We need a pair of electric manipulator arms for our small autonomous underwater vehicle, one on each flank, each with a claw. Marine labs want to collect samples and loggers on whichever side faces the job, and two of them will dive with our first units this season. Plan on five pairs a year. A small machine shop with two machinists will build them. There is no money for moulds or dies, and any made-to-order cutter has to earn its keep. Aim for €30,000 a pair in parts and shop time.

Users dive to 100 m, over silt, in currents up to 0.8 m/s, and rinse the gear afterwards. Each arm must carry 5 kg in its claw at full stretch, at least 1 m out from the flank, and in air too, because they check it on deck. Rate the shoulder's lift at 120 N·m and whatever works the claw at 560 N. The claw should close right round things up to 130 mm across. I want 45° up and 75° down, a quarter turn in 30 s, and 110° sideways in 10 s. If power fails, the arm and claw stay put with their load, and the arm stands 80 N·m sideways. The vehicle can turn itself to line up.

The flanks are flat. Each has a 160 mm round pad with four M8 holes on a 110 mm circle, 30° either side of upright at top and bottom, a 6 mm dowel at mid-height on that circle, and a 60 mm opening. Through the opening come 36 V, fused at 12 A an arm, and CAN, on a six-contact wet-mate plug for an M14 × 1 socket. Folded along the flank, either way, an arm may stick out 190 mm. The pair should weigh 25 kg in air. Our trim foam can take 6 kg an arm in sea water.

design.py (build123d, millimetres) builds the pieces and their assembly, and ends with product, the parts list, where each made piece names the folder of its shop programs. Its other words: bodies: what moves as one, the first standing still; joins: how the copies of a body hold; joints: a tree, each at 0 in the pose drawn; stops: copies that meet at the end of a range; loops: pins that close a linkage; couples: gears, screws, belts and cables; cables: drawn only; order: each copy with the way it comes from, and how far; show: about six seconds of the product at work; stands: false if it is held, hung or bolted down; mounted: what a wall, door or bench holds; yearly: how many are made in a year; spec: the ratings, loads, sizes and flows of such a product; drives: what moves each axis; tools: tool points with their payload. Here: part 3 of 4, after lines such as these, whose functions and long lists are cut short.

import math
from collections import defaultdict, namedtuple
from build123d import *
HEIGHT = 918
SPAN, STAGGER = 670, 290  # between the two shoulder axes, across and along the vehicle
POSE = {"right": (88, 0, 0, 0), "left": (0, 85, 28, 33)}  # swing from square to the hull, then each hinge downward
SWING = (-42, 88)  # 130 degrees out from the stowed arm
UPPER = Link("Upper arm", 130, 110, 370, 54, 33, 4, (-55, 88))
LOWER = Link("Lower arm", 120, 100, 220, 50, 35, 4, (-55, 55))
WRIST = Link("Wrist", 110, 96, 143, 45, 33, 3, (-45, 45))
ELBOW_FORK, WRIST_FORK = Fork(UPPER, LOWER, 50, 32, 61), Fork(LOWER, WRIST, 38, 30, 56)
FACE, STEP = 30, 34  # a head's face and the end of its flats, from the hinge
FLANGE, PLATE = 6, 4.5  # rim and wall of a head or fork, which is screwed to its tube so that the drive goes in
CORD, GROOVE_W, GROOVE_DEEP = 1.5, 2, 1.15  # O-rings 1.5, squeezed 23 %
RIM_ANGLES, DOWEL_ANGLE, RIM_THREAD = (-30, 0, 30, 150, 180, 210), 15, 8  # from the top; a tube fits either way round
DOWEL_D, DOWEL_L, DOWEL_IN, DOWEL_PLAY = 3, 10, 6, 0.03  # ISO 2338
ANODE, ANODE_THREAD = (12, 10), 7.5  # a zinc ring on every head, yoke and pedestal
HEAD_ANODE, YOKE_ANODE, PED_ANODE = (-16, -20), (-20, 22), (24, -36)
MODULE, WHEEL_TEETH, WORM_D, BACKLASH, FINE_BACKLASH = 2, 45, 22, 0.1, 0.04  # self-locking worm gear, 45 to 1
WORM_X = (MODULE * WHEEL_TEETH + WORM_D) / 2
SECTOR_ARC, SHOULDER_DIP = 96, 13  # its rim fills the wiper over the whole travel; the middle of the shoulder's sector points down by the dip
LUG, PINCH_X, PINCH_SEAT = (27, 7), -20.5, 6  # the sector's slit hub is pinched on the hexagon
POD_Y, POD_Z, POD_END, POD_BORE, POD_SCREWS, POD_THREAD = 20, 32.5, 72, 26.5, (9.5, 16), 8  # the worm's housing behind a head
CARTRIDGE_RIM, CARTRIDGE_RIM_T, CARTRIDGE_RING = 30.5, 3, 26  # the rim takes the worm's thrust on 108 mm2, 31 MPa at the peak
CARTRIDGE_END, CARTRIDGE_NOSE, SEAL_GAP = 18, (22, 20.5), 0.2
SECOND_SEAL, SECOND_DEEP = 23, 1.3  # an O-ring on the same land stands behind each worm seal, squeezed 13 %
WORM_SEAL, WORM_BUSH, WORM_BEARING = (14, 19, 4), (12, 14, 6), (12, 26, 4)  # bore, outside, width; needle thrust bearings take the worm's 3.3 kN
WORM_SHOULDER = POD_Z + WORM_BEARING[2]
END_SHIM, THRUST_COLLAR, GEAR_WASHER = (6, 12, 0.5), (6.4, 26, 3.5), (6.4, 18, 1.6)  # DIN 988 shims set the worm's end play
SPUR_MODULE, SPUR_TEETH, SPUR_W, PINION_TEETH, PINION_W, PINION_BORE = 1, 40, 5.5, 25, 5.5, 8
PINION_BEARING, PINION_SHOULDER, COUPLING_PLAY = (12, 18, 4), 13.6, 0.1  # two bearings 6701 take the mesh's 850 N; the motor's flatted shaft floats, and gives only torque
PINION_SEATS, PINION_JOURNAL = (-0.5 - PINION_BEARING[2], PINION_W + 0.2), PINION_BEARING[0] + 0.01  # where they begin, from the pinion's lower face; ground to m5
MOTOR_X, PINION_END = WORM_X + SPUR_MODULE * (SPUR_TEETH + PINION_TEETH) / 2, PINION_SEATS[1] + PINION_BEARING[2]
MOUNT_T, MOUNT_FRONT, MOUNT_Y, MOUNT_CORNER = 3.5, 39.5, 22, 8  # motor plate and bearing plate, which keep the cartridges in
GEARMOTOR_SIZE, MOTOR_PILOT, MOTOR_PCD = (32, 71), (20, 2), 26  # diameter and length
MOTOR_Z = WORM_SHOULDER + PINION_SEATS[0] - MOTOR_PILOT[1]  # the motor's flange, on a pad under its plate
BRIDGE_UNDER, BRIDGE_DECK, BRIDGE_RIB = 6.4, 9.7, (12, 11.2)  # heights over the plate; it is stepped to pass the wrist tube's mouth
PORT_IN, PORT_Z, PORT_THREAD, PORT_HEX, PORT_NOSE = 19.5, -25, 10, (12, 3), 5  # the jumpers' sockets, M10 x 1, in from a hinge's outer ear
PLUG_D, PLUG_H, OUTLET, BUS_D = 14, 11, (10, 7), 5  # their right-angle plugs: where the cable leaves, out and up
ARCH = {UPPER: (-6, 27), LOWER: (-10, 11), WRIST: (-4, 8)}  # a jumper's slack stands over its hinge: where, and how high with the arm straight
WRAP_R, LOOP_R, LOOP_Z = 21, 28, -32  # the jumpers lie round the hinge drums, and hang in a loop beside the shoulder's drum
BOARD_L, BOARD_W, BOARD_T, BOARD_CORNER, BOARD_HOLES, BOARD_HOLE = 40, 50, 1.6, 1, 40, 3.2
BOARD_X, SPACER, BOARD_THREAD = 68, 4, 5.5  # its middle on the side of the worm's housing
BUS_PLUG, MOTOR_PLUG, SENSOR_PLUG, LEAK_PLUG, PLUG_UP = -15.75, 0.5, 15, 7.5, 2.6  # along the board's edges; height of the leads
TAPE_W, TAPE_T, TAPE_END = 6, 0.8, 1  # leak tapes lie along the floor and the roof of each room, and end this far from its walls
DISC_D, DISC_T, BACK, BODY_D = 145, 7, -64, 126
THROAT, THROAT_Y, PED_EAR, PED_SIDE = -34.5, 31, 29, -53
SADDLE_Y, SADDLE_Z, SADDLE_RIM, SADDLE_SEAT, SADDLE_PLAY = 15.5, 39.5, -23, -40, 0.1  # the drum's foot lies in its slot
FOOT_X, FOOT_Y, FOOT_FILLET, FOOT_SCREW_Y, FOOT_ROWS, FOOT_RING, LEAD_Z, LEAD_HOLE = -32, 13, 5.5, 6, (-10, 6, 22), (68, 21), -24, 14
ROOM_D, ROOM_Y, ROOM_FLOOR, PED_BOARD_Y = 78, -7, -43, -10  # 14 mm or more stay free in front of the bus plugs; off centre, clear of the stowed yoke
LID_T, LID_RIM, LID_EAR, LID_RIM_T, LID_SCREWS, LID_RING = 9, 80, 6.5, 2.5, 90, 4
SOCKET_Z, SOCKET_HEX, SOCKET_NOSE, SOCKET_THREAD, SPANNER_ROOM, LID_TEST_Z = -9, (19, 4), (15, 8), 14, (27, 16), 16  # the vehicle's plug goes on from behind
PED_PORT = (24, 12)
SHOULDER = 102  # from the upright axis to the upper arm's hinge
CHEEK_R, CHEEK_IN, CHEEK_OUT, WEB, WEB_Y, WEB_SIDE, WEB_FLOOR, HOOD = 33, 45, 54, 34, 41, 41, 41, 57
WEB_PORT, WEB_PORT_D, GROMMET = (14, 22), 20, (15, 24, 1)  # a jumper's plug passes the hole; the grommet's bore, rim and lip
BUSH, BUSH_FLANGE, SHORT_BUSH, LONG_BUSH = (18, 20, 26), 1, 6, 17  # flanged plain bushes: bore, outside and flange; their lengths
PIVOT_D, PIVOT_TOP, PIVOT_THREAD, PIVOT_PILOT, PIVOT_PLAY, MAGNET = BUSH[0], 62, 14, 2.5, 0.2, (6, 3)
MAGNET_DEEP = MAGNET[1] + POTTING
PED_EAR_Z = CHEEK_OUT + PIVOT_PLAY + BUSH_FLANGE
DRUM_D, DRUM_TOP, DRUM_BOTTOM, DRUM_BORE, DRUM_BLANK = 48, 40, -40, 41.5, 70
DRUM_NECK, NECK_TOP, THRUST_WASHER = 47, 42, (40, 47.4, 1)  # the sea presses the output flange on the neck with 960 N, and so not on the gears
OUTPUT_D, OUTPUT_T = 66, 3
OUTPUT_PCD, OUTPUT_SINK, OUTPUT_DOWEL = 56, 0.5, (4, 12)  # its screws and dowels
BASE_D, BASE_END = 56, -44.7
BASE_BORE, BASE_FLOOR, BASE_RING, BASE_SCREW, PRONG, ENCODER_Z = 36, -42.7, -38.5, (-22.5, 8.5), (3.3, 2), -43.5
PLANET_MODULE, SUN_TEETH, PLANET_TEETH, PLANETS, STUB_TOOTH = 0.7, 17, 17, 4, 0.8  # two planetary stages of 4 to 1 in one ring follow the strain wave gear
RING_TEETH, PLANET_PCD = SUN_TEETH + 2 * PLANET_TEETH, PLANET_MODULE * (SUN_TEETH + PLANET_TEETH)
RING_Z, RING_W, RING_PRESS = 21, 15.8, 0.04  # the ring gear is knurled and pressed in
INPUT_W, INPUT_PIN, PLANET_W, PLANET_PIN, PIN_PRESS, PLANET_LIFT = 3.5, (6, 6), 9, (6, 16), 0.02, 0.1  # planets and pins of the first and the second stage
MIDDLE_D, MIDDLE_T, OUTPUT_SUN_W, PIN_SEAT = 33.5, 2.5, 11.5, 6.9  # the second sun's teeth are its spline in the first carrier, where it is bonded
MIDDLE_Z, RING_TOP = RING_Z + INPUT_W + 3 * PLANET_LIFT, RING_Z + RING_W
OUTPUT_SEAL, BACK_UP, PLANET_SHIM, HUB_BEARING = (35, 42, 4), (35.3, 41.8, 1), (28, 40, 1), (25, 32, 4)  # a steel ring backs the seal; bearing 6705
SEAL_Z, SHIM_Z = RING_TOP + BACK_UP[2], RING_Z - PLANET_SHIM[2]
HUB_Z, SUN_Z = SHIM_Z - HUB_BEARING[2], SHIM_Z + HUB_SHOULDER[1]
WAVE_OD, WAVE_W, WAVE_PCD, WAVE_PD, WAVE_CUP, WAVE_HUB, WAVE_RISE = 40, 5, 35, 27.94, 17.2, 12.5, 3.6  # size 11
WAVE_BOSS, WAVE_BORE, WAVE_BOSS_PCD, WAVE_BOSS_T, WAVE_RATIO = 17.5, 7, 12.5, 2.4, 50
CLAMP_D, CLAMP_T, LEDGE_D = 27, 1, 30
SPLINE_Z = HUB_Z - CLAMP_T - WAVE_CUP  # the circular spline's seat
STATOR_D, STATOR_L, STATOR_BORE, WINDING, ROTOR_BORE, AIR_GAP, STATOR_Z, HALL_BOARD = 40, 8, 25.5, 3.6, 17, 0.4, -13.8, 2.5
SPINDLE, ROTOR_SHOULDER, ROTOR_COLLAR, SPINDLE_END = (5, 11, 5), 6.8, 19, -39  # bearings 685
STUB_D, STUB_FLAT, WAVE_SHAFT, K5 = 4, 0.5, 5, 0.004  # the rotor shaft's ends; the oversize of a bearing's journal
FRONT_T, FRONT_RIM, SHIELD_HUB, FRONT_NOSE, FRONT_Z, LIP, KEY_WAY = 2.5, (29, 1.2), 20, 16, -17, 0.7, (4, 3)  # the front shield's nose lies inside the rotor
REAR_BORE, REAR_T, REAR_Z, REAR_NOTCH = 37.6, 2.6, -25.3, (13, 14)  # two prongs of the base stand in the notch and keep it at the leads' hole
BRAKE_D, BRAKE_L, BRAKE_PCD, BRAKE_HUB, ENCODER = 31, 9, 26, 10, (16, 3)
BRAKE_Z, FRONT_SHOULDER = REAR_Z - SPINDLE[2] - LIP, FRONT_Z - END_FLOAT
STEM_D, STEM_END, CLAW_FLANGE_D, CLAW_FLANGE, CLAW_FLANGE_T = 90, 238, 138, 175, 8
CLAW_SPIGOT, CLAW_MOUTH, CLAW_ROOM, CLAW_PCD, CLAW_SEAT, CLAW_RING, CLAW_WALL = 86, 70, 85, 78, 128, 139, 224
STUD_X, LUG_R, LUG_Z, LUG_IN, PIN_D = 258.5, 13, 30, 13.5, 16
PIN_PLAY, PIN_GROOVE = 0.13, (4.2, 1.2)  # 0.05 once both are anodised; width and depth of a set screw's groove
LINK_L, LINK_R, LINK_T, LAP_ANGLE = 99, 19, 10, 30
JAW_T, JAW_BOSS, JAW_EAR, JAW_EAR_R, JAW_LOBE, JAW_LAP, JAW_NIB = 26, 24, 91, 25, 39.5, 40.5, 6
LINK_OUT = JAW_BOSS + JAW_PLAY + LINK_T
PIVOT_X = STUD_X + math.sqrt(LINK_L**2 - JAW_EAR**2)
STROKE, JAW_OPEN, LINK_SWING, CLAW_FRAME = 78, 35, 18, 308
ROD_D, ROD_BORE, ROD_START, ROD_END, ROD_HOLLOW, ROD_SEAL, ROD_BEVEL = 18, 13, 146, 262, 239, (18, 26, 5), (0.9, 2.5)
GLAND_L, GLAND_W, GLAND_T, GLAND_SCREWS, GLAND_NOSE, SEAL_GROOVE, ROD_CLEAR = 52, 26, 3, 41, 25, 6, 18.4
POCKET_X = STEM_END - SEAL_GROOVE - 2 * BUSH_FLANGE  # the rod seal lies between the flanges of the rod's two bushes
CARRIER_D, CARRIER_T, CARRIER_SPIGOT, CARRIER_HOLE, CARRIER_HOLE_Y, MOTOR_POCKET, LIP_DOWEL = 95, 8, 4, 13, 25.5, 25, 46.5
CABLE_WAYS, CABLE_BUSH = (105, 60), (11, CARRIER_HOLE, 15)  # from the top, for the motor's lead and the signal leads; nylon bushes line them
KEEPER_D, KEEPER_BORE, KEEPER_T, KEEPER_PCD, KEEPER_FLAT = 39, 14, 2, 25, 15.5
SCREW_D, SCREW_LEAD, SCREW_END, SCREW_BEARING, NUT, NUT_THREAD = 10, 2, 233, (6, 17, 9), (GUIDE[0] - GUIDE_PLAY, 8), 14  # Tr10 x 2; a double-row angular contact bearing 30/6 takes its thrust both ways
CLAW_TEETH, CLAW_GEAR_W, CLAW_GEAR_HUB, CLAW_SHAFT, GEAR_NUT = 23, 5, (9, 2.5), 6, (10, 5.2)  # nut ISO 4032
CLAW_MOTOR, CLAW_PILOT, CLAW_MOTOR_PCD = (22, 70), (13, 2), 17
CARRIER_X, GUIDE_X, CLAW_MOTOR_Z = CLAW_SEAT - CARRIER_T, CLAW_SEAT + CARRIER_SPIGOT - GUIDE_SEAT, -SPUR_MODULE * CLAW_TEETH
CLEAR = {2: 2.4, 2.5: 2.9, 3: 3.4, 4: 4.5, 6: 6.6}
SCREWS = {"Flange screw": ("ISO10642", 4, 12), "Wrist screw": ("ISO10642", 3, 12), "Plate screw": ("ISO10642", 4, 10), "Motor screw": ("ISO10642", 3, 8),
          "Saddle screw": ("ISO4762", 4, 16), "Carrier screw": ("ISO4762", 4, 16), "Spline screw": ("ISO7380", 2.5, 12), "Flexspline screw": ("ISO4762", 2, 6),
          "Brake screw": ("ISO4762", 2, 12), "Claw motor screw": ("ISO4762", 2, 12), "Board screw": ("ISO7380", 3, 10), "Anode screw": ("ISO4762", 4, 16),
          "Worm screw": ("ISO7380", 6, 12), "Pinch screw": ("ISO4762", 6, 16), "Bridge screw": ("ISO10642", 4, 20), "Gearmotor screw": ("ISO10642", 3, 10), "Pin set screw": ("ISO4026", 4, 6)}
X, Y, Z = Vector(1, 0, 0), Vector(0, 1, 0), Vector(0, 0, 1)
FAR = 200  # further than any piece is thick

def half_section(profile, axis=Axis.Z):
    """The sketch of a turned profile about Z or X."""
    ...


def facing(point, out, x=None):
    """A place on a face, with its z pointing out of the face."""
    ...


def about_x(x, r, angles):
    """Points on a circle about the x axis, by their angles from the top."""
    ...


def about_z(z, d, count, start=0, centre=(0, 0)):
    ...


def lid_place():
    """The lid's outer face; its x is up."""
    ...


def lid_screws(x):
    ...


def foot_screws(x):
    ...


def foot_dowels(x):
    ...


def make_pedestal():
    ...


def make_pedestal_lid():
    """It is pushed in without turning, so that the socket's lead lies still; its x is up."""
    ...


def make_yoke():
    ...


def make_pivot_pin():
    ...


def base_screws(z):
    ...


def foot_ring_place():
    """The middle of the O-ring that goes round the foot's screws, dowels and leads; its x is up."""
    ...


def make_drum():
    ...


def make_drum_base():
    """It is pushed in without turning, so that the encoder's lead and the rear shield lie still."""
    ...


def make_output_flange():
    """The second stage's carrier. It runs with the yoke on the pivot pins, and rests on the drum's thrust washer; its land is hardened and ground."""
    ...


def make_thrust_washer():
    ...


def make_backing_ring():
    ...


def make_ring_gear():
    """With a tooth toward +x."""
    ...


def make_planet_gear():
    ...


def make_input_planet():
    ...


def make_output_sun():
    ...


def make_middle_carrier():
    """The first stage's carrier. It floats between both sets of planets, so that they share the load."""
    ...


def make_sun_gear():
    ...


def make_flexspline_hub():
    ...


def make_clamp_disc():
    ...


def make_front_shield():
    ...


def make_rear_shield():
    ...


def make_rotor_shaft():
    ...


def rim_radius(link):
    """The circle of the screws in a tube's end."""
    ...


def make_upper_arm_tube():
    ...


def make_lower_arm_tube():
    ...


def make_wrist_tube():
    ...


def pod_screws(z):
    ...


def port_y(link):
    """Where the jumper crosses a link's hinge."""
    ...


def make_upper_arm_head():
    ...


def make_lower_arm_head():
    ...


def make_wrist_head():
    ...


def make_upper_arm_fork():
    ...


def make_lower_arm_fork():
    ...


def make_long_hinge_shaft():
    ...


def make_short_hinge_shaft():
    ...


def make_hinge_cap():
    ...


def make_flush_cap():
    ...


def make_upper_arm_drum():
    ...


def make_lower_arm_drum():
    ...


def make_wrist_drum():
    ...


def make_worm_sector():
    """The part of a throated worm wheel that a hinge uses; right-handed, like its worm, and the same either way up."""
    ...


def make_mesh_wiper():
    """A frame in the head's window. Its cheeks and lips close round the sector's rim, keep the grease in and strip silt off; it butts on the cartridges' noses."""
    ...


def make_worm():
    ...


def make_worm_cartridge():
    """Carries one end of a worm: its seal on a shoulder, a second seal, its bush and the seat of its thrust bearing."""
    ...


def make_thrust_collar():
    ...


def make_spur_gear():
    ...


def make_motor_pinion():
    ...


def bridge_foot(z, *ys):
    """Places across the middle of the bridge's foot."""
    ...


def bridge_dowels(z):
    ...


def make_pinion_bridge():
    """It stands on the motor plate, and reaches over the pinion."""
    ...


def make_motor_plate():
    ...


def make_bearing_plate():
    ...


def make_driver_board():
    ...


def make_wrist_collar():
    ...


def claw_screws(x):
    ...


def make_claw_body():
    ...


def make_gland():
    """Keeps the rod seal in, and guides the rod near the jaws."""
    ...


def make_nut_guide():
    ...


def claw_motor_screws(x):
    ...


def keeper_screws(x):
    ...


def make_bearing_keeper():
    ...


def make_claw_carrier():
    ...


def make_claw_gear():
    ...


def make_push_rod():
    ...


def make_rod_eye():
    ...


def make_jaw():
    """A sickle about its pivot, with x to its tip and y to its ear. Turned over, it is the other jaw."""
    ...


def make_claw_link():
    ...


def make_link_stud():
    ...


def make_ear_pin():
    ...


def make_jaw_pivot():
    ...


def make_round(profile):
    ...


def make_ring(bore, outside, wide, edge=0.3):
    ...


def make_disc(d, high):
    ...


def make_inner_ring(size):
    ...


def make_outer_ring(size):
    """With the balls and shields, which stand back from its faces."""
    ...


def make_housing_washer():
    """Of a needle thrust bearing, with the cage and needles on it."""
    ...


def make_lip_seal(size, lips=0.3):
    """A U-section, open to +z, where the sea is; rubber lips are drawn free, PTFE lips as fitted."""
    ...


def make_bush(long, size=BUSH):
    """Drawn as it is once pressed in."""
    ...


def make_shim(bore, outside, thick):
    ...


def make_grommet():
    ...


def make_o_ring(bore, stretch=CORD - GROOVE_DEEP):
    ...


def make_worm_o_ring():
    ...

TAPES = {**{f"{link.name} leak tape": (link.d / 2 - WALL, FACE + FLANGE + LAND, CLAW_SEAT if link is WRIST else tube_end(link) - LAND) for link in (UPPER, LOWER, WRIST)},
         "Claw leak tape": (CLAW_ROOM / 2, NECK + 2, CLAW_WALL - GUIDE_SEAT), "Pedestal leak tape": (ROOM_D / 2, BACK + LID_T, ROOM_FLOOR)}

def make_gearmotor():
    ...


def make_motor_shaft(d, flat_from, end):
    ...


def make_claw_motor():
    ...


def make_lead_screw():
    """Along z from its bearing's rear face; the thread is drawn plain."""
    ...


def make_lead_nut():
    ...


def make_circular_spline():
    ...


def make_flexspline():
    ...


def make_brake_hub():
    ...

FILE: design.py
def make_wave_generator():
    r, race, top = 0.475 * WAVE_PD, 0.41 * WAVE_PD, WAVE_W - 0.3  # the two set screws in its hub aren't drawn
    return make_round([(WAVE_SHAFT / 2, 0), (r, 0), (r, top), (race + 0.8, top), (race + 0.8, top / 2), (race - 0.8, top / 2), (race - 0.8, top), (WAVE_HUB / 2, top),
                       (WAVE_HUB / 2, WAVE_W + WAVE_RISE), (WAVE_SHAFT / 2, WAVE_W + WAVE_RISE)])


def make_stator():
    """Stack, end windings and, below them, the Hall sensors' board."""
    r, bore, low = STATOR_D / 2, STATOR_BORE / 2, -WINDING - HALL_BOARD
    with BuildPart() as stator:
        revolve(half_section([(bore, 0), (bore + 1.3, 0), (bore + 1.3, low), (r - 1.5, low), (r - 1.5, 0), (r, 0), (r, STATOR_L), (r - 1.5, STATOR_L),
                              (r - 1.5, STATOR_L + WINDING, 1), (bore + 1.3, STATOR_L + WINDING, 1), (bore + 1.3, STATOR_L), (bore, STATOR_L)]), Axis.Z)
        with Locations((0, 0, STATOR_L / 2)):
            with PolarLocations(bore, 12):
                Box(2.4, 1.2, STATOR_L, mode=Mode.SUBTRACT)
    return stator.part


def make_rotor():
    r = STATOR_BORE / 2 - AIR_GAP
    with BuildPart() as rotor:
        revolve(half_section([(ROTOR_BORE / 2, -2, 0.3), (r, -2), (r, STATOR_L + 2), (ROTOR_BORE / 2, STATOR_L + 2)]), Axis.Z)
        with PolarLocations(r, 14):
            Box(4, 0.5, FAR, mode=Mode.SUBTRACT)
    return rotor.part


def make_brake():
    with BuildPart() as brake:
        revolve(half_section([(BRAKE_HUB / 2 + 0.1, 0), (BRAKE_D / 2, 0, 0.3), (BRAKE_D / 2, BRAKE_L, 0.3), (BRAKE_HUB / 2 + 0.1, BRAKE_L)]), Axis.Z)
        with PolarLocations(BRAKE_PCD / 2, 3):
            Hole(CLEAR[2] / 2)
    return brake.part


# ================================================================ assembly
PLACES, BODIES = defaultdict(list), defaultdict(list)
JOINTS, JOINS, COUPLES, LOOPS, STOPS, DRIVES, TOOLS, CABLES, ORDER = ([] for _ in range(9))
HERE, OVER, ON_HINGE = Location(), Rot(180, 0, 0), Rot(90, 0, 0)  # as drawn; turned over; z along the hinge and y up


def numbers(vector):
    return [round(v, 4) for v in vector]


class Body:
    """What moves as one, and the frame in which its pieces are placed."""

    def __init__(self, name, frame):
        self.name, self.frame = name, frame

    def at(self, place):
        return Body(self.name, self.frame * place)

    def point(self, *point):
        return numbers((self.frame * Pos(*point)).position)

    def way(self, way):
        return numbers((self.frame * Pos(way)).position - self.frame.position)

    def lead(self, point, way=None):
        """A point of a cable."""
        return [self.name, self.point(*point), *([self.way(Vector(way).normalized())] if way else [])]

    def add(self, piece, place=HERE):
        PLACES[piece].append(self.frame * place)
        BODIES[self.name].append(f"{piece}-{len(PLACES[piece])}")
        return BODIES[self.name][-1]

    def joint(self, name, place, axis, turn=0, kind="hinge", **words):
        """The body that moves on this one about or along an axis of the place."""
        start = self.at(place)
        JOINTS.append({"name": name, "type": kind, "on": self.name, "moves": name, "at": start.point(0, 0, 0), "axis": start.way(axis), **words})
        return Body(name, start.frame * Rot(*axis * turn))

class Group:
    """What is built aside, step by step."""

    def __init__(self, name):
        self.name, self.steps = name, []

    def step(self, copies, body, way=None, travel=60):
        self.steps.append({"put": copies, **({"from": body.way(way), "travel": travel} if way else {})})
        return copies

    def put(self, body, piece, place=HERE, way=None, travel=60, into=None, join="press"):
        copy = self.step([body.add(piece, place)], body, way, travel)[0]
        if into:
            JOINS.append([copy, into, join])
        return copy

    def thread_in(self, body, piece, place, *moves):
        """A piece that comes round a corner; moves: from its place outward."""
        self.steps.append({"put": [body.add(piece, place)], "path": [body.way(move) for move in moves]})
        return self.steps[-1]["put"][0]

    def screw(self, body, piece, points, out, travel=30):
        return self.step([body.add(piece, facing(p, out)) for p in points], body, out, travel)

    def set_screw(self, body, piece, tip, out):
        """tip: where it bears."""
        self.screw(body, piece, [Vector(tip) + out * SCREWS[piece][2]], out, 20)

    def bearing(self, name, housing, seat, shaft, journal, place, way, travel=60):
        """Both rings; the bodies of housing and shaft have the same frame but for a turn about its axis."""
        outer, inner = self.step([housing.add(f"{name} outer ring", place), shaft.add(f"{name} inner ring", place)], housing, way, travel)
        JOINS.extend([ring, on, "press"] for ring, on in ((outer, seat), (inner, journal)) if on)
        return outer, inner

    def take(self, group, body, way=None, travel=60):
        ORDER.append({"group": group.name, "steps": group.steps})
        self.step([f"@{group.name}"], body, way, travel)


def cable(kind, *through):
    d, finish = {"jumper": (BUS_D, "black rubber"), "bus": (1.5, "red plastic"), "motor": (1.5, "blue plastic"), "signal": (1, "grey plastic")}[kind]  # the flat leads inside are drawn round
    CABLES.append({"d": d, "finish": finish, "through": list(through)})


def fit_board(group, body, place):
    """A driver board on two spacers; place: the middle of the face that carries it."""
    face, holes = body.at(place), [(0, s * BOARD_HOLES / 2) for s in (1, -1)]
    group.step([face.add("Board spacer", Pos(*p)) for p in holes], face, Z, 20)
    group.put(face, "Driver board", Pos(0, 0, SPACER), Z, 20)
    group.screw(face, "Board screw", [(*p, SPACER + BOARD_T) for p in holes], Z, 20)
    return face.at(Pos(0, 0, SPACER + PLUG_UP))


def plug(board, end, along, into):
    """A cable's point in a plug on the board's edge; end: -1 or 1."""
    return board.lead((end * (BOARD_L / 2 - 2), along, 0), X * (-end if into else end))


def leak_plug(board):
    return board.lead((LEAK_PLUG, BOARD_W / 2 - 2, 0), Y)


def coil(body, place, r, turns, long):
    """The points of a service loop: it winds about the z of a place, from its x. With it a plug reaches out of the open housing."""
    frame, count = body.at(place), round(4 * abs(turns))
    angles = [math.copysign(k * math.pi / 2, turns) for k in range(count + 1)]
    return [frame.lead((r * math.cos(a), r * math.sin(a), long * k / count), (-r * math.sin(a) * angles[-1], r * math.cos(a) * angles[-1], long)) for k, a in enumerate(angles)]


def fit_tapes(group, body, piece, housing, places=(HERE, OVER)):
    """Sticks leak tapes to the floor and the roof of a room; a link only pitches, so one of them is always lowest."""
    for place in places:
        JOINS.append([group.thread_in(body.at(place), piece, HERE, Z * 15, -X * (TAPES[piece][2] - TAPES[piece][1] + 40)), housing, "glue"])


def wire_tapes(body, piece, *lead):
    """The lead to the near end of a room's lower tape, and from there round the wall to the upper one."""
    r, x = TAPES[piece][0] - 2 * TAPE_T, TAPES[piece][1] + 3 * TAPE_END
    cable("signal", *lead, body.lead((x + TAPE_W, 0, -r)))
    cable("signal", *coil(body, facing((x, 0, 0), X, -Z), r, 0.5, 0))


def fit_anode(group, body, x, place, out):
    group.put(body, "Anode", facing((x, *place), out), out, 70)
    group.screw(body, "Anode screw", [Vector(x, *place) + out * ANODE[1]], out, 70)


def plug_place(socket, out, outlet):
    """Of a jumper's plug on the socket at a point."""
    return facing(Vector(socket) + out * PORT_HEX[1], out, outlet)


def build_drum(side, hull, yoke):
    """The shoulder's drive: motor, strain wave gear, two planetary stages, brake and encoder in a sealed drum."""
    swing, ratio, spin = POSE[side][0], 1 + RING_TEETH / SUN_TEETH, -RING_TEETH / PLANET_TEETH
    rotor = hull.joint(f"{side} swing rotor", HERE, Z)
    sun = hull.joint(f"{side} swing sun", HERE, Z, ratio**2 * swing)
    between = hull.joint(f"{side} swing carrier", HERE, Z, ratio * swing)
    wave = Pos(0, 0, SPLINE_Z) * OVER

    middle = Group(f"{side} flexspline")
    hub = middle.put(sun, "Flexspline hub")
    middle.bearing("Hub bearing", hull, None, sun, hub, Pos(0, 0, HUB_Z), -Z, 30)
    disc = middle.put(sun, "Clamp disc", Pos(0, 0, HUB_Z - CLAMP_T), -Z, 20, hub, "glue")  # six M2 alone would slip at the peak torque
    flexspline = middle.put(sun, "Flexspline", wave, -Z, 20, disc, "glue")
    middle.screw(sun, "Flexspline screw", about_z(SPLINE_Z + WAVE_CUP - WAVE_BOSS_T, WAVE_BOSS_PCD, 6), -Z, 40)

    carrier = Group(f"{side} planet carrier")
    flange = carrier.put(yoke, "Output flange")
    for pin in carrier.screw(yoke, "Planet pin", about_z(RING_TOP + PIN_SEAT, PLANET_PCD, PLANETS), -Z):
        JOINS.append([pin, flange, "press"])
    carrier.put(yoke, "Thrust washer", Pos(0, 0, NECK_TOP), -Z, 30)

    first = Group(f"{side} middle carrier")
    spider = first.put(between, "Middle carrier", Pos(0, 0, MIDDLE_Z))
    second_sun = first.put(between, "Output sun", Pos(0, 0, MIDDLE_Z), Z, 20, spider, "glue")
    for pin in first.screw(between, "Input pin", about_z(MIDDLE_Z + MIDDLE_T - PLANET_LIFT, PLANET_PCD, PLANETS), -Z):
        JOINS.append([pin, spider, "press"])

    spindle = Group(f"{side} swing spindle")
    shaft = spindle.put(rotor, "Rotor shaft")
    magnets = spindle.put(rotor, "Swing rotor", Pos(0, 0, STATOR_Z - STATOR_L), Z, 40, shaft, "glue")
    for z, way in ((FRONT_SHOULDER, Z), (REAR_Z - SPINDLE[2], -Z)):  # each is pressed on with the shaft's other end on the anvil
        spindle.bearing("Rotor bearing", hull, None, rotor, shaft, Pos(0, 0, z), way, 20)
    spindle.put(hull, "Front shield", HERE, Z, 20)
    generator = spindle.put(rotor, "Wave generator", wave, Z, 20, shaft, "glue")

    base = Group(f"{side} drum base")
    floor = base.put(hull, "Drum base")
    base.put(hull, "Swing encoder", Pos(0, 0, ENCODER_Z), Z, 20, floor, "glue")
    base.put(hull, "Drum O-ring", Pos(0, 0, BASE_RING + GROOVE_W / 2), Z, 20)

    unit = Group(f"{side} drum")
    drum = unit.put(hull, "Drum")
    unit.take(middle, hull, Z, 50)
    unit.put(hull, "Planet shim", Pos(0, 0, SHIM_Z), Z, 30)
    ring = unit.put(hull, "Ring gear", Pos(0, 0, RING_Z), Z, 30, drum)

    def fit_planets(piece, name, z, arm, turn, inner, centre):
        """One stage: arm is the body of its carrier, as drawn at that turn; inner the body of its sun."""
        for k in range(PLANETS):
            at = k * 360 / PLANETS
            planet = arm.joint(f"{side} {name} {k + 1}", Rot(0, 0, at) * Pos(PLANET_PCD / 2, 0, z + PLANET_LIFT), Z, spin * (at + turn))
            wheel = unit.put(planet, piece, HERE, Z, 30)
            COUPLES.append({"follows": planet.name, "drive": arm.name, "ratio": spin, "between": [wheel, ring], "planet": True})
        COUPLES.append({"follows": inner.name, "drive": arm.name, "ratio": ratio, "between": [centre, wheel], "planet": True})

    fit_planets("Input planet", "input planet", RING_Z, between, ratio * swing, sun, unit.put(sun, "Sun gear", Pos(0, 0, SUN_Z), Z, 30))
    unit.take(first, hull, Z, 30)
    fit_planets("Planet gear", "planet", MIDDLE_Z + MIDDLE_T, yoke, swing, between, second_sun)
    unit.put(hull, "Backing ring", Pos(0, 0, RING_TOP), Z, 20)
    unit.put(hull, "Output seal", Pos(0, 0, SEAL_Z), Z, 20, drum)
    unit.take(carrier, hull, Z, 30)
    unit.put(hull, "Circular spline", wave, -Z)
    unit.take(spindle, hull, -Z)
    unit.screw(hull, "Spline screw", about_z(SPLINE_Z - WAVE_W - FRONT_RIM[1], WAVE_PCD, 6, 30), -Z, 60)
    stator = unit.put(hull, "Swing stator", Pos(0, 0, STATOR_Z - STATOR_L), -Z, 50, drum, "glue")
    unit.put(hull, "Rear shield", HERE, -Z, 30)
    unit.step([hull.add("Swing brake", Pos(0, 0, BRAKE_Z - BRAKE_L)), rotor.add("Brake hub", Pos(0, 0, SPINDLE_END))], hull, -Z, 30)
    JOINS.append([unit.steps[-1]["put"][1], shaft, "glue"])
    unit.screw(hull, "Brake screw", about_z(BRAKE_Z - BRAKE_L, BRAKE_PCD, 3), -Z)
    unit.take(base, hull, -Z, 30)
    unit.screw(hull, "Wrist screw", base_screws(BASE_END), -Z)
    unit.put(hull, "Saddle O-ring", foot_ring_place().offset(GROOVE_DEEP / 2).location, -X, 10)

    COUPLES.append({"follows": rotor.name, "drive": sun.name, "ratio": -WAVE_RATIO, "between": [generator, flexspline], "unit": True})
    # the strain wave gear's 3.5 N m, times 16, less 10 % a stage and 4 N m in seal, washer and bushes; the motor's current keeps the peak to what the last stage bears.
    DRIVES.append({"joint": yoke.name, "by": [stator, magnets], "rated": 40, "peak": 80, "speed": 20, "brake": True})
    return unit, flange


def build_shoulder(side, hull):
    """Pedestal, drum and yoke. Gives their group, the yoke and the board."""
    swing = POSE[side][0]
    yoke = hull.joint(f"{side} swing", HERE, Z, swing, range=[a - swing for a in SWING])
    swivel = Group(f"{side} yoke")
    fork = swivel.put(yoke, "Yoke")
    swivel.put(yoke, "Grommet", facing((WEB, *WEB_PORT), X), -X, 30)  # split, to go round the jumper
    fit_anode(swivel, yoke, WEB_FLOOR, YOKE_ANODE, X)
    drum, flange = build_drum(side, hull, yoke)
    swivel.take(drum, yoke, -X, 80)
    for dowel in swivel.screw(yoke, "Output dowel", about_z(CHEEK_IN - OUTPUT_T, OUTPUT_PCD, 4), Z):
        JOINS.append([dowel, flange, "press"])
    swivel.screw(yoke, "Wrist screw", about_z(CHEEK_OUT - OUTPUT_SINK, OUTPUT_PCD, 4, 45), Z)

    shoulder = Group(f"{side} shoulder")
    pedestal = shoulder.put(hull, "Pedestal")
    for s in (1, -1):
        shoulder.put(hull, "Short bush", facing((0, 0, s * PED_EAR_Z), -s * Z), -s * Z, 20, pedestal)
    for dowel in foot_dowels(FOOT_X - DOWEL_IN):
        shoulder.put(hull, "Dowel", facing(dowel, X), X, 20, pedestal)
    fit_anode(shoulder, hull, THROAT, PED_ANODE, X)
    shoulder.put(hull, "Jumper socket", facing((THROAT, *PED_PORT), X, Z), X, 20)
    shoulder.put(hull, "Jumper plug", plug_place((THROAT, *PED_PORT), X, -Z), X, 20)
    shoulder.take(swivel, hull, X, 120)
    shoulder.put(yoke, "Pivot pin", Pos(0, 0, CHEEK_OUT), Z, 30, fork, "glue")
    sensed = Group(f"{side} lower pivot")
    pin = sensed.put(yoke, "Pivot pin", OVER * Pos(0, 0, CHEEK_OUT))
    sensed.put(yoke, "Output magnet", Pos(0, 0, -CHEEK_IN - 0.2 - MAGNET_DEEP), Z, 10, pin, "glue")  # potted against the sea
    shoulder.take(sensed, hull, -Z, 30)
    JOINS.append([pin, fork, "glue"])
    shoulder.screw(hull, "Saddle screw", foot_screws(SADDLE_SEAT), -X, 60)
    fit_tapes(shoulder, hull.at(Pos(0, ROOM_Y, 0)), "Pedestal leak tape", pedestal, [HERE])
    board = fit_board(shoulder, hull, facing((ROOM_FLOOR, PED_BOARD_Y, 0), -X, -Z))
    lid, back = Group(f"{side} lid"), hull.at(lid_place().location)
    lid.put(back, "Pedestal lid")
    lid.put(back, "Lid O-ring", Pos(0, 0, LID_RING + GROOVE_W / 2), Z, 20)
    for piece, up in (("Socket", SOCKET_Z), ("Test plug", LID_TEST_Z)):
        lid.put(back, piece, facing((up, 0, SOCKET_HEX[1]), -Z), -Z, 20)
    shoulder.take(lid, hull, -X, 30)
    shoulder.screw(hull, "Motor screw", lid_screws(BACK), -X)
    return shoulder, yoke, board


def build_head(name, link, hinge, body, turn):
    """A link's head with its worm drive, sector and drums. hinge: the link before, at this hinge, with its x through the sector's middle; turn: from there."""
    step_down = SPUR_TEETH / PINION_TEETH
    worm = body.joint(f"{name} worm", Pos(WORM_X, 0, 0), Z, -WHEEL_TEETH * turn)
    axle = body.joint(f"{name} motor", Pos(MOTOR_X, 0, 0), Z, step_down * WHEEL_TEETH * turn % (360 / PINION_TEETH))
    head, top, low = Group(f"{name} head"), body.at(Pos(WORM_X, 0, 0)), body.at(Pos(WORM_X, 0, 0) * OVER)
    head.put(body, f"{link.name} head")

    def fit_cartridge(end, which):
        unit = Group(f"{name} {which} cartridge")
        cartridge = unit.put(end, "Worm cartridge")
        unit.put(end, "Worm bush", Pos(0, 0, POD_Z - WORM_BUSH[2]), Z, 20, cartridge)
        unit.put(end, "Worm O-ring", Pos(0, 0, SECOND_SEAL + GROOVE_W / 2), -Z, 20)
        unit.put(end, "Worm seal", Pos(0, 0, CARTRIDGE_END + WORM_SEAL[2]) * OVER, -Z, 20, cartridge)
        unit.put(end, "Cartridge O-ring", Pos(0, 0, CARTRIDGE_RING + GROOVE_W / 2), -Z, 20)
        head.take(unit, end, Z, 50)

    def fit_thrust_bearing(end, shaft):
        head.step([end.add("Worm bearing housing washer", Pos(0, 0, POD_Z)), shaft.add("Worm bearing shaft washer", Pos(0, 0, WORM_SHOULDER - 1))], end, Z, 40)

    fit_cartridge(top, "upper")
    head.put(body, "Motor plate", Pos(0, 0, POD_Z), X, 40)
    head.screw(body, "Plate screw", pod_screws(POD_Z + MOUNT_T), Z, 40)
    fit_thrust_bearing(top, worm)
    driven = head.step([worm.add("Spur gear", Pos(0, 0, WORM_SHOULDER))], body, X, 60)[0]  # under the spigot; the worm's hexagon comes up through it, in plain view
    screw = head.put(worm, "Worm", HERE, -Z, 110)
    head.put(worm, "Gear washer", Pos(0, 0, WORM_SHOULDER + SPUR_W), Z, 30)
    head.screw(worm, "Worm screw", [(0, 0, WORM_SHOULDER + SPUR_W + GEAR_WASHER[2])], Z, 40)
    fit_cartridge(low, "lower")
    head.thread_in(body, "Bearing plate", OVER * Pos(0, 0, POD_Z), -Z * WORM_BEARING[2], X * 40)
    head.screw(body, "Plate screw", pod_screws(-POD_Z - MOUNT_T), -Z, 40)
    end = worm.at(OVER)
    fit_thrust_bearing(low, end)
    head.put(end, "End shim", Pos(0, 0, WORM_SHOULDER - END_SHIM[2]), Z, 40)
    head.put(end, "Thrust collar", Pos(0, 0, WORM_SHOULDER), Z, 40)
    head.screw(end, "Worm screw", [(0, 0, WORM_SHOULDER + THRUST_COLLAR[2])], Z, 40)
    case, shaft = head.step([body.add("Gearmotor", Pos(MOTOR_X, 0, MOTOR_Z)), axle.add("Gearmotor shaft", Pos(0, 0, MOTOR_Z))], body, -Z, 100)
    head.screw(body, "Gearmotor screw", about_z(POD_Z + MOUNT_T, MOTOR_PCD, 4, 45, (MOTOR_X, 0)), Z)
    pinion = Group(f"{name} pinion")
    driving = pinion.put(axle, "Motor pinion", Pos(0, 0, WORM_SHOULDER))
    for z, way in zip(PINION_SEATS, (-Z, Z)):
        pinion.bearing("Pinion bearing", Body(body.name, axle.frame), None, axle, driving, Pos(0, 0, WORM_SHOULDER + z), way, 20)
    head.take(pinion, body, Z, 40)
    cover = Group(f"{name} pinion bridge")
    bridge = cover.put(body, "Pinion bridge", Pos(0, 0, POD_Z + MOUNT_T))
    for dowel in cover.screw(body, "Dowel", bridge_dowels(POD_Z + MOUNT_T + DOWEL_IN), -Z):
        JOINS.append([dowel, bridge, "press"])
    head.take(cover, body, Z, 30)
    head.screw(body, "Bridge screw", bridge_foot(POD_Z + MOUNT_T + BRIDGE_RIB[1], 0), Z)
    head.put(body, "Jumper socket", facing((FACE, port_y(link), PORT_Z), -X, Z), -X, 70)
    if link is not UPPER:
        head.put(body, "Jumper plug", plug_place((FACE, port_y(link), PORT_Z), -X, Z), -X, 70)
    head.put(body, "Test plug", facing((FACE, -port_y(link), -PORT_Z), -X, Z), -X, 70)
    head.put(body, "Mesh wiper", HERE, -X, 90)
    fit_anode(head, body, FACE, HEAD_ANODE, -X)
    boards = [fit_board(head, body, facing((BOARD_X, s * POD_Y, 0), s * Y, X)) for s in ((1, -1) if link is WRIST else (1,))]
    head.put(body, f"{link.name} O-ring", facing((FACE + FLANGE + 1.5 + GROOVE_W / 2, 0, 0), X), X, 90)
    sector = head.step([hinge.add("Worm sector", ON_HINGE)], body, -X, 90)[0]
    for s in (1, -1):
        head.put(hinge, f"{link.name} drum", Rot(-90 * s, 0, 0), s * Y, 70)

    COUPLES.append({"follows": worm.name, "drive": name, "ratio": -WHEEL_TEETH, "between": [screw, sector]})
    COUPLES.append({"follows": axle.name, "drive": worm.name, "ratio": -step_down, "between": [driving, driven]})
    # 8 and 10 N m, times 1.6 and 45; at a friction of 0.2 the worm passes on 29 %, and spur gears, bushes, seals and drums 78 % of that
    DRIVES.append({"joint": name, "by": [case, shaft], "rated": 120, "peak": 150, "speed": 4})
    return head, boards, sector


def close_tube(group, end, body, link, face, out, tube):
    """Bolts a head or a fork to its tube; face: where the screws' heads lie."""
    pin = about_x(face - out.X * (FLANGE + DOWEL_IN), rim_radius(link), [-out.X * DOWEL_ANGLE])[0]
    group.put(body, "Dowel", facing(pin, out), out, 20, tube)
    group.take(end, body, out, 100)
    group.screw(body, "Wrist screw" if link is WRIST else "Flange screw", about_x(face, rim_radius(link), RIM_ANGLES), out, 100)


def build_claw(side, wrist, group, tube):
    """The lead screw in the wrist pushes the jaws' pivot out, and the links pull the jaws open."""
    rod = wrist.joint(f"{side} claw", HERE, X, kind="slide", range=[0, STROKE])
    screw = wrist.joint(f"{side} claw screw", facing((CARRIER_X, 0, 0), X, -Z), Z)
    axle = wrist.joint(f"{side} claw motor", facing((CARRIER_X, 0, CLAW_MOTOR_Z), X, -Z), Z)
    gears, groove = Pos(0, 0, -CLAW_GEAR_W - CLAW_GEAR_HUB[1]), (PIN_D - PIN_PLAY) / 2 - PIN_GROOVE[1]

    drive = Group(f"{side} claw drive")
    carrier = drive.put(wrist, "Claw carrier")
    for bush in drive.screw(wrist, "Cable bush", about_x(CLAW_SEAT + CARRIER_SPIGOT, CARRIER_HOLE_Y, [-angle for angle in CABLE_WAYS]), X):
        JOINS.append([bush, carrier, "press"])
    drive.bearing("Screw bearing", Body(wrist.name, screw.frame), None, screw, None, HERE, -Z, 20)
    drive.put(wrist, "Bearing keeper", facing((CARRIER_X, 0, 0), -X, Z), -X, 20)
    drive.screw(wrist, "Motor screw", keeper_screws(CARRIER_X - KEEPER_T), -X)
    case, shaft = drive.step([wrist.add("Claw motor", facing((CLAW_SEAT, 0, CLAW_MOTOR_Z), -X, Vector(0, math.sin(math.pi / 3), 0.5))),
                              axle.add("Claw motor shaft", Pos(0, 0, CARRIER_T) * OVER)], wrist, X, 30)
    drive.screw(wrist, "Claw motor screw", claw_motor_screws(CARRIER_X), -X)
    spindle, nut = drive.step([screw.add("Lead screw"), rod.add("Lead nut", facing((ROD_START, 0, 0), X, Z))], wrist, X, 100)
    driven = drive.put(screw, "Claw gear", gears, -Z, 20)
    drive.put(screw, "Gear nut", gears * OVER, -Z, 20, driven, "glue")
    driving = drive.put(axle, "Claw gear", gears, -Z, 20, shaft, "glue")
    pusher = drive.put(rod, "Push rod", facing((ROD_START, 0, 0), X), X, 100, nut, "glue")
    drive.put(wrist, "Nut guide", facing((GUIDE_X, 0, 0), X), X, 140)

    stem = Group(f"{side} claw body")
    body = stem.put(wrist, "Claw body")
    fit_tapes(stem, wrist, "Claw leak tape", body)
    stem.put(wrist, "Short bush", facing((POCKET_X, 0, 0), X), X, 60, body)
    stem.put(wrist, "Rod seal", facing((POCKET_X + BUSH_FLANGE, 0, 0), X), X, 50, body)
    guide = Group(f"{side} gland")
    gland = guide.put(wrist, "Gland", facing((STEM_END, 0, 0), X, Z))
    guide.put(wrist, "Long bush", facing((STEM_END, 0, 0), -X), -X, 30, gland)
    stem.take(guide, wrist, X, 50)
    stem.screw(wrist, "Motor screw", about_x(STEM_END + GLAND_T, GLAND_SCREWS / 2, (0, 180)), X, 50)
    for s in (1, -1):
        stem.put(wrist, "Link stud", facing((STUD_X, s * LUG_IN, 0), s * Y), s * Y, 70)
        stem.set_screw(wrist, "Pin set screw", (STUD_X + groove, s * (LUG_IN + JAW_BOSS) / 2, 0), X)
    stem.put(wrist, "Dowel", facing((CLAW_SEAT + 0.5 + DOWEL_IN, 0, CLAW_PCD / 2), -X), -X, 20, body)
    stem.put(wrist, "Wrist collar", facing((WRIST.length, 0, 0), X), -X, 40)
    stem.put(wrist, "Claw O-ring", facing((CLAW_RING + GROOVE_W / 2, 0, 0), X), -X, 30)

    group.put(wrist, "Dowel", facing((CLAW_SEAT + DOWEL_IN, 0, LIP_DOWEL), -X), -X, 20, tube)
    group.take(stem, wrist, X, 40)
    group.take(drive, wrist, -X, 240)
    group.screw(wrist, "Carrier screw", claw_screws(CARRIER_X), -X, 120)
    group.put(rod, "Rod eye", Pos(PIVOT_X, 0, 0), X, 40, pusher, "glue")
    group.put(rod, "Jaw pivot", facing((PIVOT_X, -JAW_BOSS, 0), Y), Y, 100)
    group.set_screw(rod, "Pin set screw", (PIVOT_X + groove, 0, 0), X)
    lean, jaws, pairs = math.degrees(math.asin(JAW_EAR / LINK_L)), [], []
    for name, flip in (("upper", HERE), ("lower", OVER)):
        jaw = rod.joint(f"{side} {name} jaw", Pos(PIVOT_X, 0, 0) * flip, -Y, range=[0, JAW_OPEN])
        pair = wrist.joint(f"{side} {name} links", Pos(STUD_X, 0, 0) * flip, Y, range=[0, LINK_SWING])
        jaws.append(group.put(jaw, "Jaw", ON_HINGE, Y, 100))
        pairs.append(pair.at(ON_HINGE * Rot(0, 0, lean)))
        LOOPS.append({"between": [pair.name, jaw.name], "at": jaw.point(0, 0, JAW_EAR), "axis": jaw.way(Y)})
    for s in (-1, 1):  # first the links whose laps face outward
        for pair in pairs:
            group.put(pair, "Claw link", Pos(0, 0, s * (LINK_OUT - LINK_T / 2)), s * Z, 60)
    for pair in pairs:
        group.put(pair, "Ear pin", Pos(LINK_L, 0, -LINK_OUT), Z, 100)
        for s in (1, -1):
            group.set_screw(pair, "Pin set screw", (LINK_L, -groove, s * (LINK_OUT - LINK_T / 2)), -Y)

    COUPLES.append({"follows": screw.name, "drive": rod.name, "ratio": -360 / SCREW_LEAD, "between": [spindle, nut], "unit": True})
    COUPLES.append({"follows": axle.name, "drive": screw.name, "ratio": -1, "between": [driving, driven]})
    STOPS.extend([{"joint": rod.name, "at": 0, "between": jaws}, {"joint": rod.name, "at": STROKE, "between": [nut, body]}])
    DRIVES.append({"joint": rod.name, "by": [case, shaft], "rated": 560, "peak": 800, "speed": 13})
    TOOLS.append({"on": body, "at": wrist.point(CLAW_FRAME, 0, 0), "payload_kg": 5})


def outlet(body, socket, out, way, into=False):
    """A jumper's point where it leaves a plug."""
    return body.lead(Vector(socket) + out * (PORT_HEX[1] + OUTLET[1]) + way * OUTLET[0], -way if into else way)


def wire_shoulder(hull, yoke, board, swing):
    """The leads in the pedestal and the drum. Gives the jumper as far as the inside of the yoke."""
    top = STATOR_Z - STATOR_L - WINDING - HALL_BOARD
    cable("bus", hull.lead((BACK + LID_T - 1.5, ROOM_Y, SOCKET_Z), (1, 1, 0)), hull.lead((-53.5, 5, -11), Y), *coil(hull, facing((-53.5, 23, -5), X, -Z), 7, 2.25, 4.5),
          hull.lead((-50, 23, 20), (0, -0.7, 1)), hull.lead((-50, 11, 29), -Y), plug(board, -1, BUS_PLUG, True))
    cable("bus", plug(board, 1, BUS_PLUG, False), hull.lead((-48, 12, -28), Y), hull.lead((-45, 20, -17), Z), hull.lead((-46, 23, 5), Z), hull.lead((THROAT - PLATE, *PED_PORT), X))
    cable("signal", leak_plug(board), hull.lead((-49.5, -40, -14), -Z), hull.lead((-49, -27, -31), (0, 1, -0.65)), hull.lead((-49, ROOM_Y, 2 * TAPE_T - ROOM_D / 2), Y))
    # phases, Hall sensors, brake and encoder
    for kind, along, y, z, ends in (("motor", MOTOR_PLUG, 0, 0, [((-18, 0, LEAD_Z), X)]),
                                    ("signal", SENSOR_PLUG - 2, -3, top + 1 - LEAD_Z, [((-18, -3, top + 1), X)]),
                                    ("signal", MOTOR_PLUG - 4, 1.6, -4, [((-16.8, 1.6, -33), -Z), ((-15.2, 3, -38), (1, 1, -1))]),
                                    ("signal", SENSOR_PLUG, -1.6, -4, [((-16.8, -1.6, -33), -Z), ((-16.8, -1.6, -38), -Z), ((-13, -1.6, -42), X), ((-ENCODER[0] / 2, -1, -42), X)])):
        cable(kind, plug(board, 1, along, False), hull.lead((-50, y - 5, LEAD_Z + z), Y), *[hull.lead((x, y, LEAD_Z + z), X) for x in (ROOM_FLOOR, -DRUM_D / 2)], *[hull.lead(*end) for end in ends])
    loop = [hull.lead((0, LOOP_R, LOOP_Z + swing / 11), X), hull.lead((21, 19 + swing / 17, -8 + swing / 22), (0.1 - swing / 900, 0, 1)),
            yoke.lead((LOOP_R - 1.5, WEB_PORT[0] - swing / 4, 11 + swing / 20), (1 - swing / 100, swing / 35, 1.4))]
    return [outlet(hull, (THROAT, *PED_PORT), X, -Z), *loop, yoke.lead((WEB_FLOOR, WEB_PORT[0] + swing / 30, WEB_PORT[1] + 1), (1, 0.25 + swing / 400, 0.25))]


def wire_link(body, link, fork, boards):
    """The leads inside a link: bus in, motor, sensors, leak tapes and bus out. Those that join the head to the tube reach 100 mm out of its mouth."""
    board, r = boards[0], GEARMOTOR_SIZE[0] / 2
    cable("bus", body.lead((FACE + PLATE, port_y(link), PORT_Z), X), body.lead((41, port_y(link), -5), Z), plug(board, -1, BUS_PLUG, True))
    cable("motor", plug(board, 1, MOTOR_PLUG, False), body.lead((104, 23, -14), -Z), body.lead((MOTOR_X + 0.6 * r, 0.8 * r, -27), (-0.6, -0.8, 0)))
    cable("signal", plug(board, 1, SENSOR_PLUG, False), body.lead((96, 25, -24), -Z), body.lead((MOTOR_X, r, -33), -Y))
    wire_tapes(body, f"{link.name} leak tape", leak_plug(board), body.lead((75, 32, -30), Y), *coil(body, facing((63, 37, -10), Y, X), 12, -1.5, 3), body.lead((53, 27, -39), (0, -1, -0.7)))
    if fork:
        end = link.length - fork.gap - PLATE
        loop = coil(body, facing(((end + 80) / 2, 0, 0), X, Y), 36, -1, 25)
        cable("bus", plug(board, 1, BUS_PLUG, False), *loop, body.lead((end, port_y(fork.next), PORT_Z), X))
        return
    claw, rear = boards[1], CLAW_SEAT + CLAW_MOTOR[1]
    cable("bus", plug(board, 1, BUS_PLUG, False), body.lead((110, 0, 22), -Y), body.lead((92, -22, 25), (-1, -0.6, 0)), body.lead((76, -37, 5), (-1, 0, -1)), body.lead((50, -37, BUS_PLUG), -X),
          body.lead((44, -32, BUS_PLUG), Y), plug(claw, -1, BUS_PLUG, True))

    def through_carrier(angle):
        return [body.lead(about_x(x, CARRIER_HOLE_Y, [-angle])[0], X) for x in (CARRIER_X - 4, CLAW_SEAT + CARRIER_SPIGOT + 4)]

    for kind, along, wound, z, way in (("motor", MOTOR_PLUG, 11, 10, CABLE_WAYS[0]), ("signal", SENSOR_PLUG, 14, 14, CABLE_WAYS[1])):
        loop = coil(body, facing((100, -27, along - wound), -Y, Z), wound, -3, 12)
        cable(kind, plug(claw, 1, along, False), *loop, *through_carrier(way), body.lead((rear, -24, z - 30), X), body.lead((rear, 0, CLAW_MOTOR_Z + z - 12), -X))
    wire_tapes(body, "Claw leak tape", leak_plug(claw), *coil(body, facing((100, -24, 27), -Y, Z), 9, -4, 6), *through_carrier(CABLE_WAYS[1] - 5), body.lead((160, -36, -12), -Z))


def arch(hinge, body, link, turn):
    """A jumper's way over a hinge. As the link turns down, its slack is wound round the drum; no bend is under 15 mm."""
    (x, rise), y = ARCH[link], port_y(link)
    crown = hinge.lead((x, y - 3 * (link is UPPER), WRAP_R + rise * (1 - turn / link.travel[1])), X)
    return [crown, *[frame.lead((WRAP_R, y, 0), -Z) for frame in ((hinge, body) if turn else (body,))]]

def build_arm(side, place):
    hull = Body("hull", place)
    arm, before, board = build_shoulder(side, hull)
    jumper = wire_shoulder(hull, before, board, POSE[side][0])
    reach = SHOULDER
    for joint, link, fork, turn in zip(("shoulder", "elbow", "wrist"), (UPPER, LOWER, WRIST), (ELBOW_FORK, WRIST_FORK, None), POSE[side][1:]):
        name, hinge, dip = f"{side} {joint}", before.at(Pos(reach, 0, 0)), SHOULDER_DIP * (link is UPPER)
        body, keyed = hinge.joint(name, HERE, Y, turn, range=[a - turn for a in link.travel]), hinge.at(Rot(0, dip, 0))
        group = Group(f"{side} {link.name.lower()} link")
        tube = group.put(body, f"{link.name} tube")
        fit_tapes(group, body, f"{link.name} leak tape", tube)
        if fork:
            far, end = body.at(Pos(link.length, 0, 0)), Group(f"{name} fork")
            end.put(far, f"{link.name} fork")
            end.put(far, "Jumper socket", facing((-fork.gap, port_y(fork.next), PORT_Z), X, Z), X, 100)
            end.put(far, f"{link.name} O-ring", facing((-fork.gap - FLANGE - 1.5 - GROOVE_W / 2, 0, 0), X), -X, 20)
            close_tube(group, end, body, link, link.length - fork.gap, X, tube)
        else:
            build_claw(side, body, group, tube)
        head, boards, sector = build_head(name, link, keyed, body, turn - dip)
        close_tube(group, head, body, link, FACE, -X, tube)
        arm.take(group, body, X, 120)
        ears = WRIST_FORK if link is WRIST else ELBOW_FORK
        shaft = arm.put(keyed, "Short hinge shaft" if link is WRIST else "Long hinge shaft", ON_HINGE, Y, 140)
        for s in (1, -1):
            arm.screw(hinge, "Flush cap" if link is UPPER else "Hinge cap", [(0, s * ears.flat, 0)], s * Y)
        arm.screw(keyed, "Pinch screw", [(PINCH_X, 0, PINCH_SEAT)], Z, 70)
        JOINS.append([sector, shaft, "clamp"])
        # the jumper's free end is plugged in last, from above
        socket, lift = (FACE, port_y(link), PORT_Z), PORT_NOSE + 0.5
        if link is UPPER:
            arm.thread_in(body, "Jumper plug", plug_place(socket, -X, Z), -X * lift, -Y * (PLUG_D + 1.5), X * (lift + 2), Z * 100)
        else:
            back = (-ears.gap, port_y(link), PORT_Z)
            arm.thread_in(hinge, "Jumper plug", plug_place(back, X, Z), X * lift, Z * 100)
            jumper = [outlet(hinge, back, X, Z)]
        cable("jumper", *jumper, *arch(hinge, body, link, turn), outlet(body, socket, -X, Z, into=True))
        wire_link(body, link, fork, boards)
        before, reach = body, link.length
    ORDER.extend([{"group": f"{side} arm", "steps": arm.steps}, {"put": [f"@{side} arm"], "from": hull.way(X), "travel": 100}])


build_arm("right", Pos(SPAN / 2, 0, HEIGHT))
build_arm("left", Pos(-SPAN / 2, STAGGER, HEIGHT) * Rot(0, 0, 180))


def each(name, piece):
    return [(place, piece) for place in PLACES[name]]


if __name__ == "__main__":
    assembly = Compound(children=[
        *[place * piece for place, piece in each("Pedestal", make_pedestal())],  # Pedestal
        *[place * piece for place, piece in each("Pedestal lid", make_pedestal_lid())],  # Pedestal lid
        *[place * piece for place, piece in each("Yoke", make_yoke())],  # Yoke
        *[place * piece for place, piece in each("Pivot pin", make_pivot_pin())],  # Pivot pin
        *[place * piece for place, piece in each("Drum", make_drum())],  # Drum
        *[place * piece for place, piece in each("Drum base", make_drum_base())],  # Drum base
        *[place * piece for place, piece in each("Output flange", make_output_flange())],  # Output flange
        *[place * piece for place, piece in each("Ring gear", make_ring_gear())],  # Ring gear
        *[place * piece for place, piece in each("Planet gear", make_planet_gear())],  # Planet gear
        *[place * piece for place, piece in each("Sun gear", make_sun_gear())],  # Sun gear
        *[place * piece for place, piece in each("Input planet", make_input_planet())],  # Input planet
        *[place * piece for place, piece in each("Middle carrier", make_middle_carrier())],  # Middle carrier
        *[place * piece for place, piece in each("Output sun", make_output_sun())],  # Output sun
        *[place * piece for place, piece in each("Backing ring", make_backing_ring())],  # Backing ring
        *[place * piece for place, piece in each("Thrust washer", make_thrust_washer())],  # Thrust washer
        *[place * piece for place, piece in each("Flexspline hub", make_flexspline_hub())],  # Flexspline hub
        *[place * piece for place, piece in each("Clamp disc", make_clamp_disc())],  # Clamp disc
        *[place * piece for place, piece in each("Front shield", make_front_shield())],  # Front shield
        *[place * piece for place, piece in each("Rear shield", make_rear_shield())],  # Rear shield
        *[place * piece for place, piece in each("Rotor shaft", make_rotor_shaft())],  # Rotor shaft
        *[place * piece for place, piece in each("Upper arm head", make_upper_arm_head())],  # Upper arm head
        *[place * piece for place, piece in each("Upper arm tube", make_upper_arm_tube())],  # Upper arm tube
        *[place * piece for place, piece in each("Upper arm fork", make_upper_arm_fork())],  # Upper arm fork
        *[place * piece for place, piece in each("Upper arm drum", make_upper_arm_drum())],  # Upper arm drum
        *[place * piece for place, piece in each("Lower arm head", make_lower_arm_head())],  # Lower arm head
        *[place * piece for place, piece in each("Lower arm tube", make_lower_arm_tube())],  # Lower arm tube
        *[place * piece for place, piece in each("Lower arm fork", make_lower_arm_fork())],  # Lower arm fork
        *[place * piece for place, piece in each("Lower arm drum", make_lower_arm_drum())],  # Lower arm drum
        *[place * piece for place, piece in each("Wrist head", make_wrist_head())],  # Wrist head
        *[place * piece for place, piece in each("Wrist tube", make_wrist_tube())],  # Wrist tube
        *[place * piece for place, piece in each("Wrist drum", make_wrist_drum())],  # Wrist drum
        *[place * piece for place, piece in each("Long hinge shaft", make_long_hinge_shaft())],  # Long hinge shaft
        *[place * piece for place, piece in each("Short hinge shaft", make_short_hinge_shaft())],  # Short hinge shaft
        *[place * piece for place, piece in each("Hinge cap", make_hinge_cap())],  # Hinge cap
        *[place * piece for place, piece in each("Flush cap", make_flush_cap())],  # Flush cap
        *[place * piece for place, piece in each("Worm sector", make_worm_sector())],  # Worm sector
        *[place * piece for place, piece in each("Worm", make_worm())],  # Worm
        *[place * piece for place, piece in each("Worm cartridge", make_worm_cartridge())],  # Worm cartridge
        *[place * piece for place, piece in each("Thrust collar", make_thrust_collar())],  # Thrust collar
        *[place * piece for place, piece in each("Spur gear", make_spur_gear())],  # Spur gear
        *[place * piece for place, piece in each("Motor pinion", make_motor_pinion())],  # Motor pinion
        *[place * piece for place, piece in each("Motor plate", make_motor_plate())],  # Motor plate
        *[place * piece for place, piece in each("Pinion bridge", make_pinion_bridge())],  # Pinion bridge
        *[place * piece for place, piece in each("Mesh wiper", make_mesh_wiper())],  # Mesh wiper
        *[place * piece for place, piece in each("Bearing plate", make_bearing_plate())],  # Bearing plate
        *[place * piece for place, piece in each("Driver board", make_driver_board())],  # Driver board
        *[place * piece for place, piece in each("Wrist collar", make_wrist_collar())],  # Wrist collar
        *[place * piece for place, piece in each("Claw body", make_claw_body())],  # Claw body
        *[place * piece for place, piece in each("Gland", make_gland())],  # Gland
        *[place * piece for place, piece in each("Claw carrier", make_claw_carrier())],  # Claw carrier
        *[place * piece for place, piece in each("Nut guide", make_nut_guide())],  # Nut guide
        *[place * piece for place, piece in each("Bearing keeper", make_bearing_keeper())],  # Bearing keeper
        *[place * piece for place, piece in each("Claw gear", make_claw_gear())],  # Claw gear
        *[place * piece for place, piece in each("Push rod", make_push_rod())],  # Push rod
        *[place * piece for place, piece in each("Rod eye", make_rod_eye())],  # Rod eye
        *[place * piece for place, piece in each("Jaw", make_jaw())],  # Jaw
        *[place * piece for place, piece in each("Claw link", make_claw_link())],  # Claw link
        *[place * piece for place, piece in each("Link stud", make_link_stud())],  # Link stud
        *[place * piece for place, piece in each("Ear pin", make_ear_pin())],  # Ear pin
        *[place * piece for place, piece in each("Jaw pivot", make_jaw_pivot())],  # Jaw pivot
        *[place * piece for place, piece in each("Swing stator", make_stator())],  # Swing stator
        *[place * piece for place, piece in each("Swing rotor", make_rotor())],  # Swing rotor
        *[place * piece for place, piece in each("Circular spline", make_circular_spline())],  # Circular spline
        *[place * piece for place, piece in each("Flexspline", make_flexspline())],  # Flexspline
        *[place * piece for place, piece in each("Wave generator", make_wave_generator())],  # Wave generator
        *[place * piece for place, piece in each("Swing brake", make_brake())],  # Swing brake
        *[place * piece for place, piece in each("Brake hub", make_brake_hub())],  # Brake hub
        *[place * piece for place, piece in each("Swing encoder", make_disc(*ENCODER))],  # Swing encoder
        *[place * piece for place, piece in each("Output magnet", make_disc(*MAGNET))],  # Output magnet
        *[place * piece for place, piece in each("Hub bearing outer ring", make_outer_ring(HUB_BEARING))],  # Hub bearing outer ring
        *[place * piece for place, piece in each("Hub bearing inner ring", make_inner_ring(HUB_BEARING))],  # Hub bearing inner ring
        *[place * piece for place, piece in each("Rotor bearing outer ring", make_outer_ring(SPINDLE))],  # Rotor bearing outer ring
        *[place * piece for place, piece in each("Rotor bearing inner ring", make_inner_ring(SPINDLE))],  # Rotor bearing inner ring
        *[place * piece for place, piece in each("Worm bearing housing washer", make_housing_washer())],  # Worm bearing housing washer
        *[place * piece for place, piece in each("Worm bearing shaft washer", make_ring(WORM_BEARING[0], WORM_BEARING[1], 1, 0.05))],  # Worm bearing shaft washer
        *[place * piece for place, piece in each("Worm bush", make_ring(*WORM_BUSH))],  # Worm bush
        *[place * piece for place, piece in each("Pinion bearing outer ring", make_outer_ring(PINION_BEARING))],  # Pinion bearing outer ring
        *[place * piece for place, piece in each("Pinion bearing inner ring", make_inner_ring(PINION_BEARING))],  # Pinion bearing inner ring
        *[place * piece for place, piece in each("Screw bearing outer ring", make_outer_ring(SCREW_BEARING))],  # Screw bearing outer ring
        *[place * piece for place, piece in each("Screw bearing inner ring", make_inner_ring(SCREW_BEARING))],  # Screw bearing inner ring
        *[place * piece for place, piece in each("Gearmotor", make_gearmotor())],  # Gearmotor
        *[place * piece for place, piece in each("Gearmotor shaft", make_motor_shaft(PINION_BORE, MOTOR_PILOT[1] - 0.3, WORM_SHOULDER + PINION_END - MOTOR_Z))],  # Gearmotor shaft
        *[place * piece for place, piece in each("Claw motor", make_claw_motor())],  # Claw motor
        *[place * piece for place, piece in each("Claw motor shaft", make_motor_shaft(CLAW_SHAFT, CARRIER_T, CARRIER_T + CLAW_GEAR_HUB[1] + CLAW_GEAR_W))],  # Claw motor shaft
        *[place * piece for place, piece in each("Lead screw", make_lead_screw())],  # Lead screw
        *[place * piece for place, piece in each("Lead nut", make_lead_nut())],  # Lead nut
        *[place * piece for place, piece in each("Short bush", make_bush(SHORT_BUSH))],  # Short bush
        *[place * piece for place, piece in each("Long bush", make_bush(LONG_BUSH))],  # Long bush
        *[place * piece for place, piece in each("Cable bush", make_bush(BUSH_FLANGE + CARRIER_T + CARRIER_SPIGOT, CABLE_BUSH))],  # Cable bush
        *[place * piece for place, piece in each("End shim", make_shim(*END_SHIM))],  # End shim
        *[place * piece for place, piece in each("Planet shim", make_shim(*PLANET_SHIM))],  # Planet shim
        *[place * piece for place, piece in each("Gear washer", make_ring(*GEAR_WASHER, 0.1))],  # Gear washer
        *[place * piece for place, piece in each("Anode", make_ring(CLEAR[4], *ANODE, 1))],  # Anode
        *[place * piece for place, piece in each("Grommet", make_grommet())],  # Grommet
        *[place * piece for place, piece in each("Output seal", make_lip_seal(OUTPUT_SEAL, 0.02))],  # Output seal
        *[place * piece for place, piece in each("Worm seal", make_lip_seal(WORM_SEAL, 0.02))],  # Worm seal
        *[place * piece for place, piece in each("Rod seal", make_lip_seal(ROD_SEAL))],  # Rod seal
        *[place * piece for place, piece in each("Drum O-ring", make_o_ring(DRUM_BORE - 2 * CORD))],  # Drum O-ring
        *[place * piece for place, piece in each("Cartridge O-ring", make_o_ring(POD_BORE - 2 * CORD))],  # Cartridge O-ring
        *[place * piece for place, piece in each("Worm O-ring", make_worm_o_ring())],  # Worm O-ring
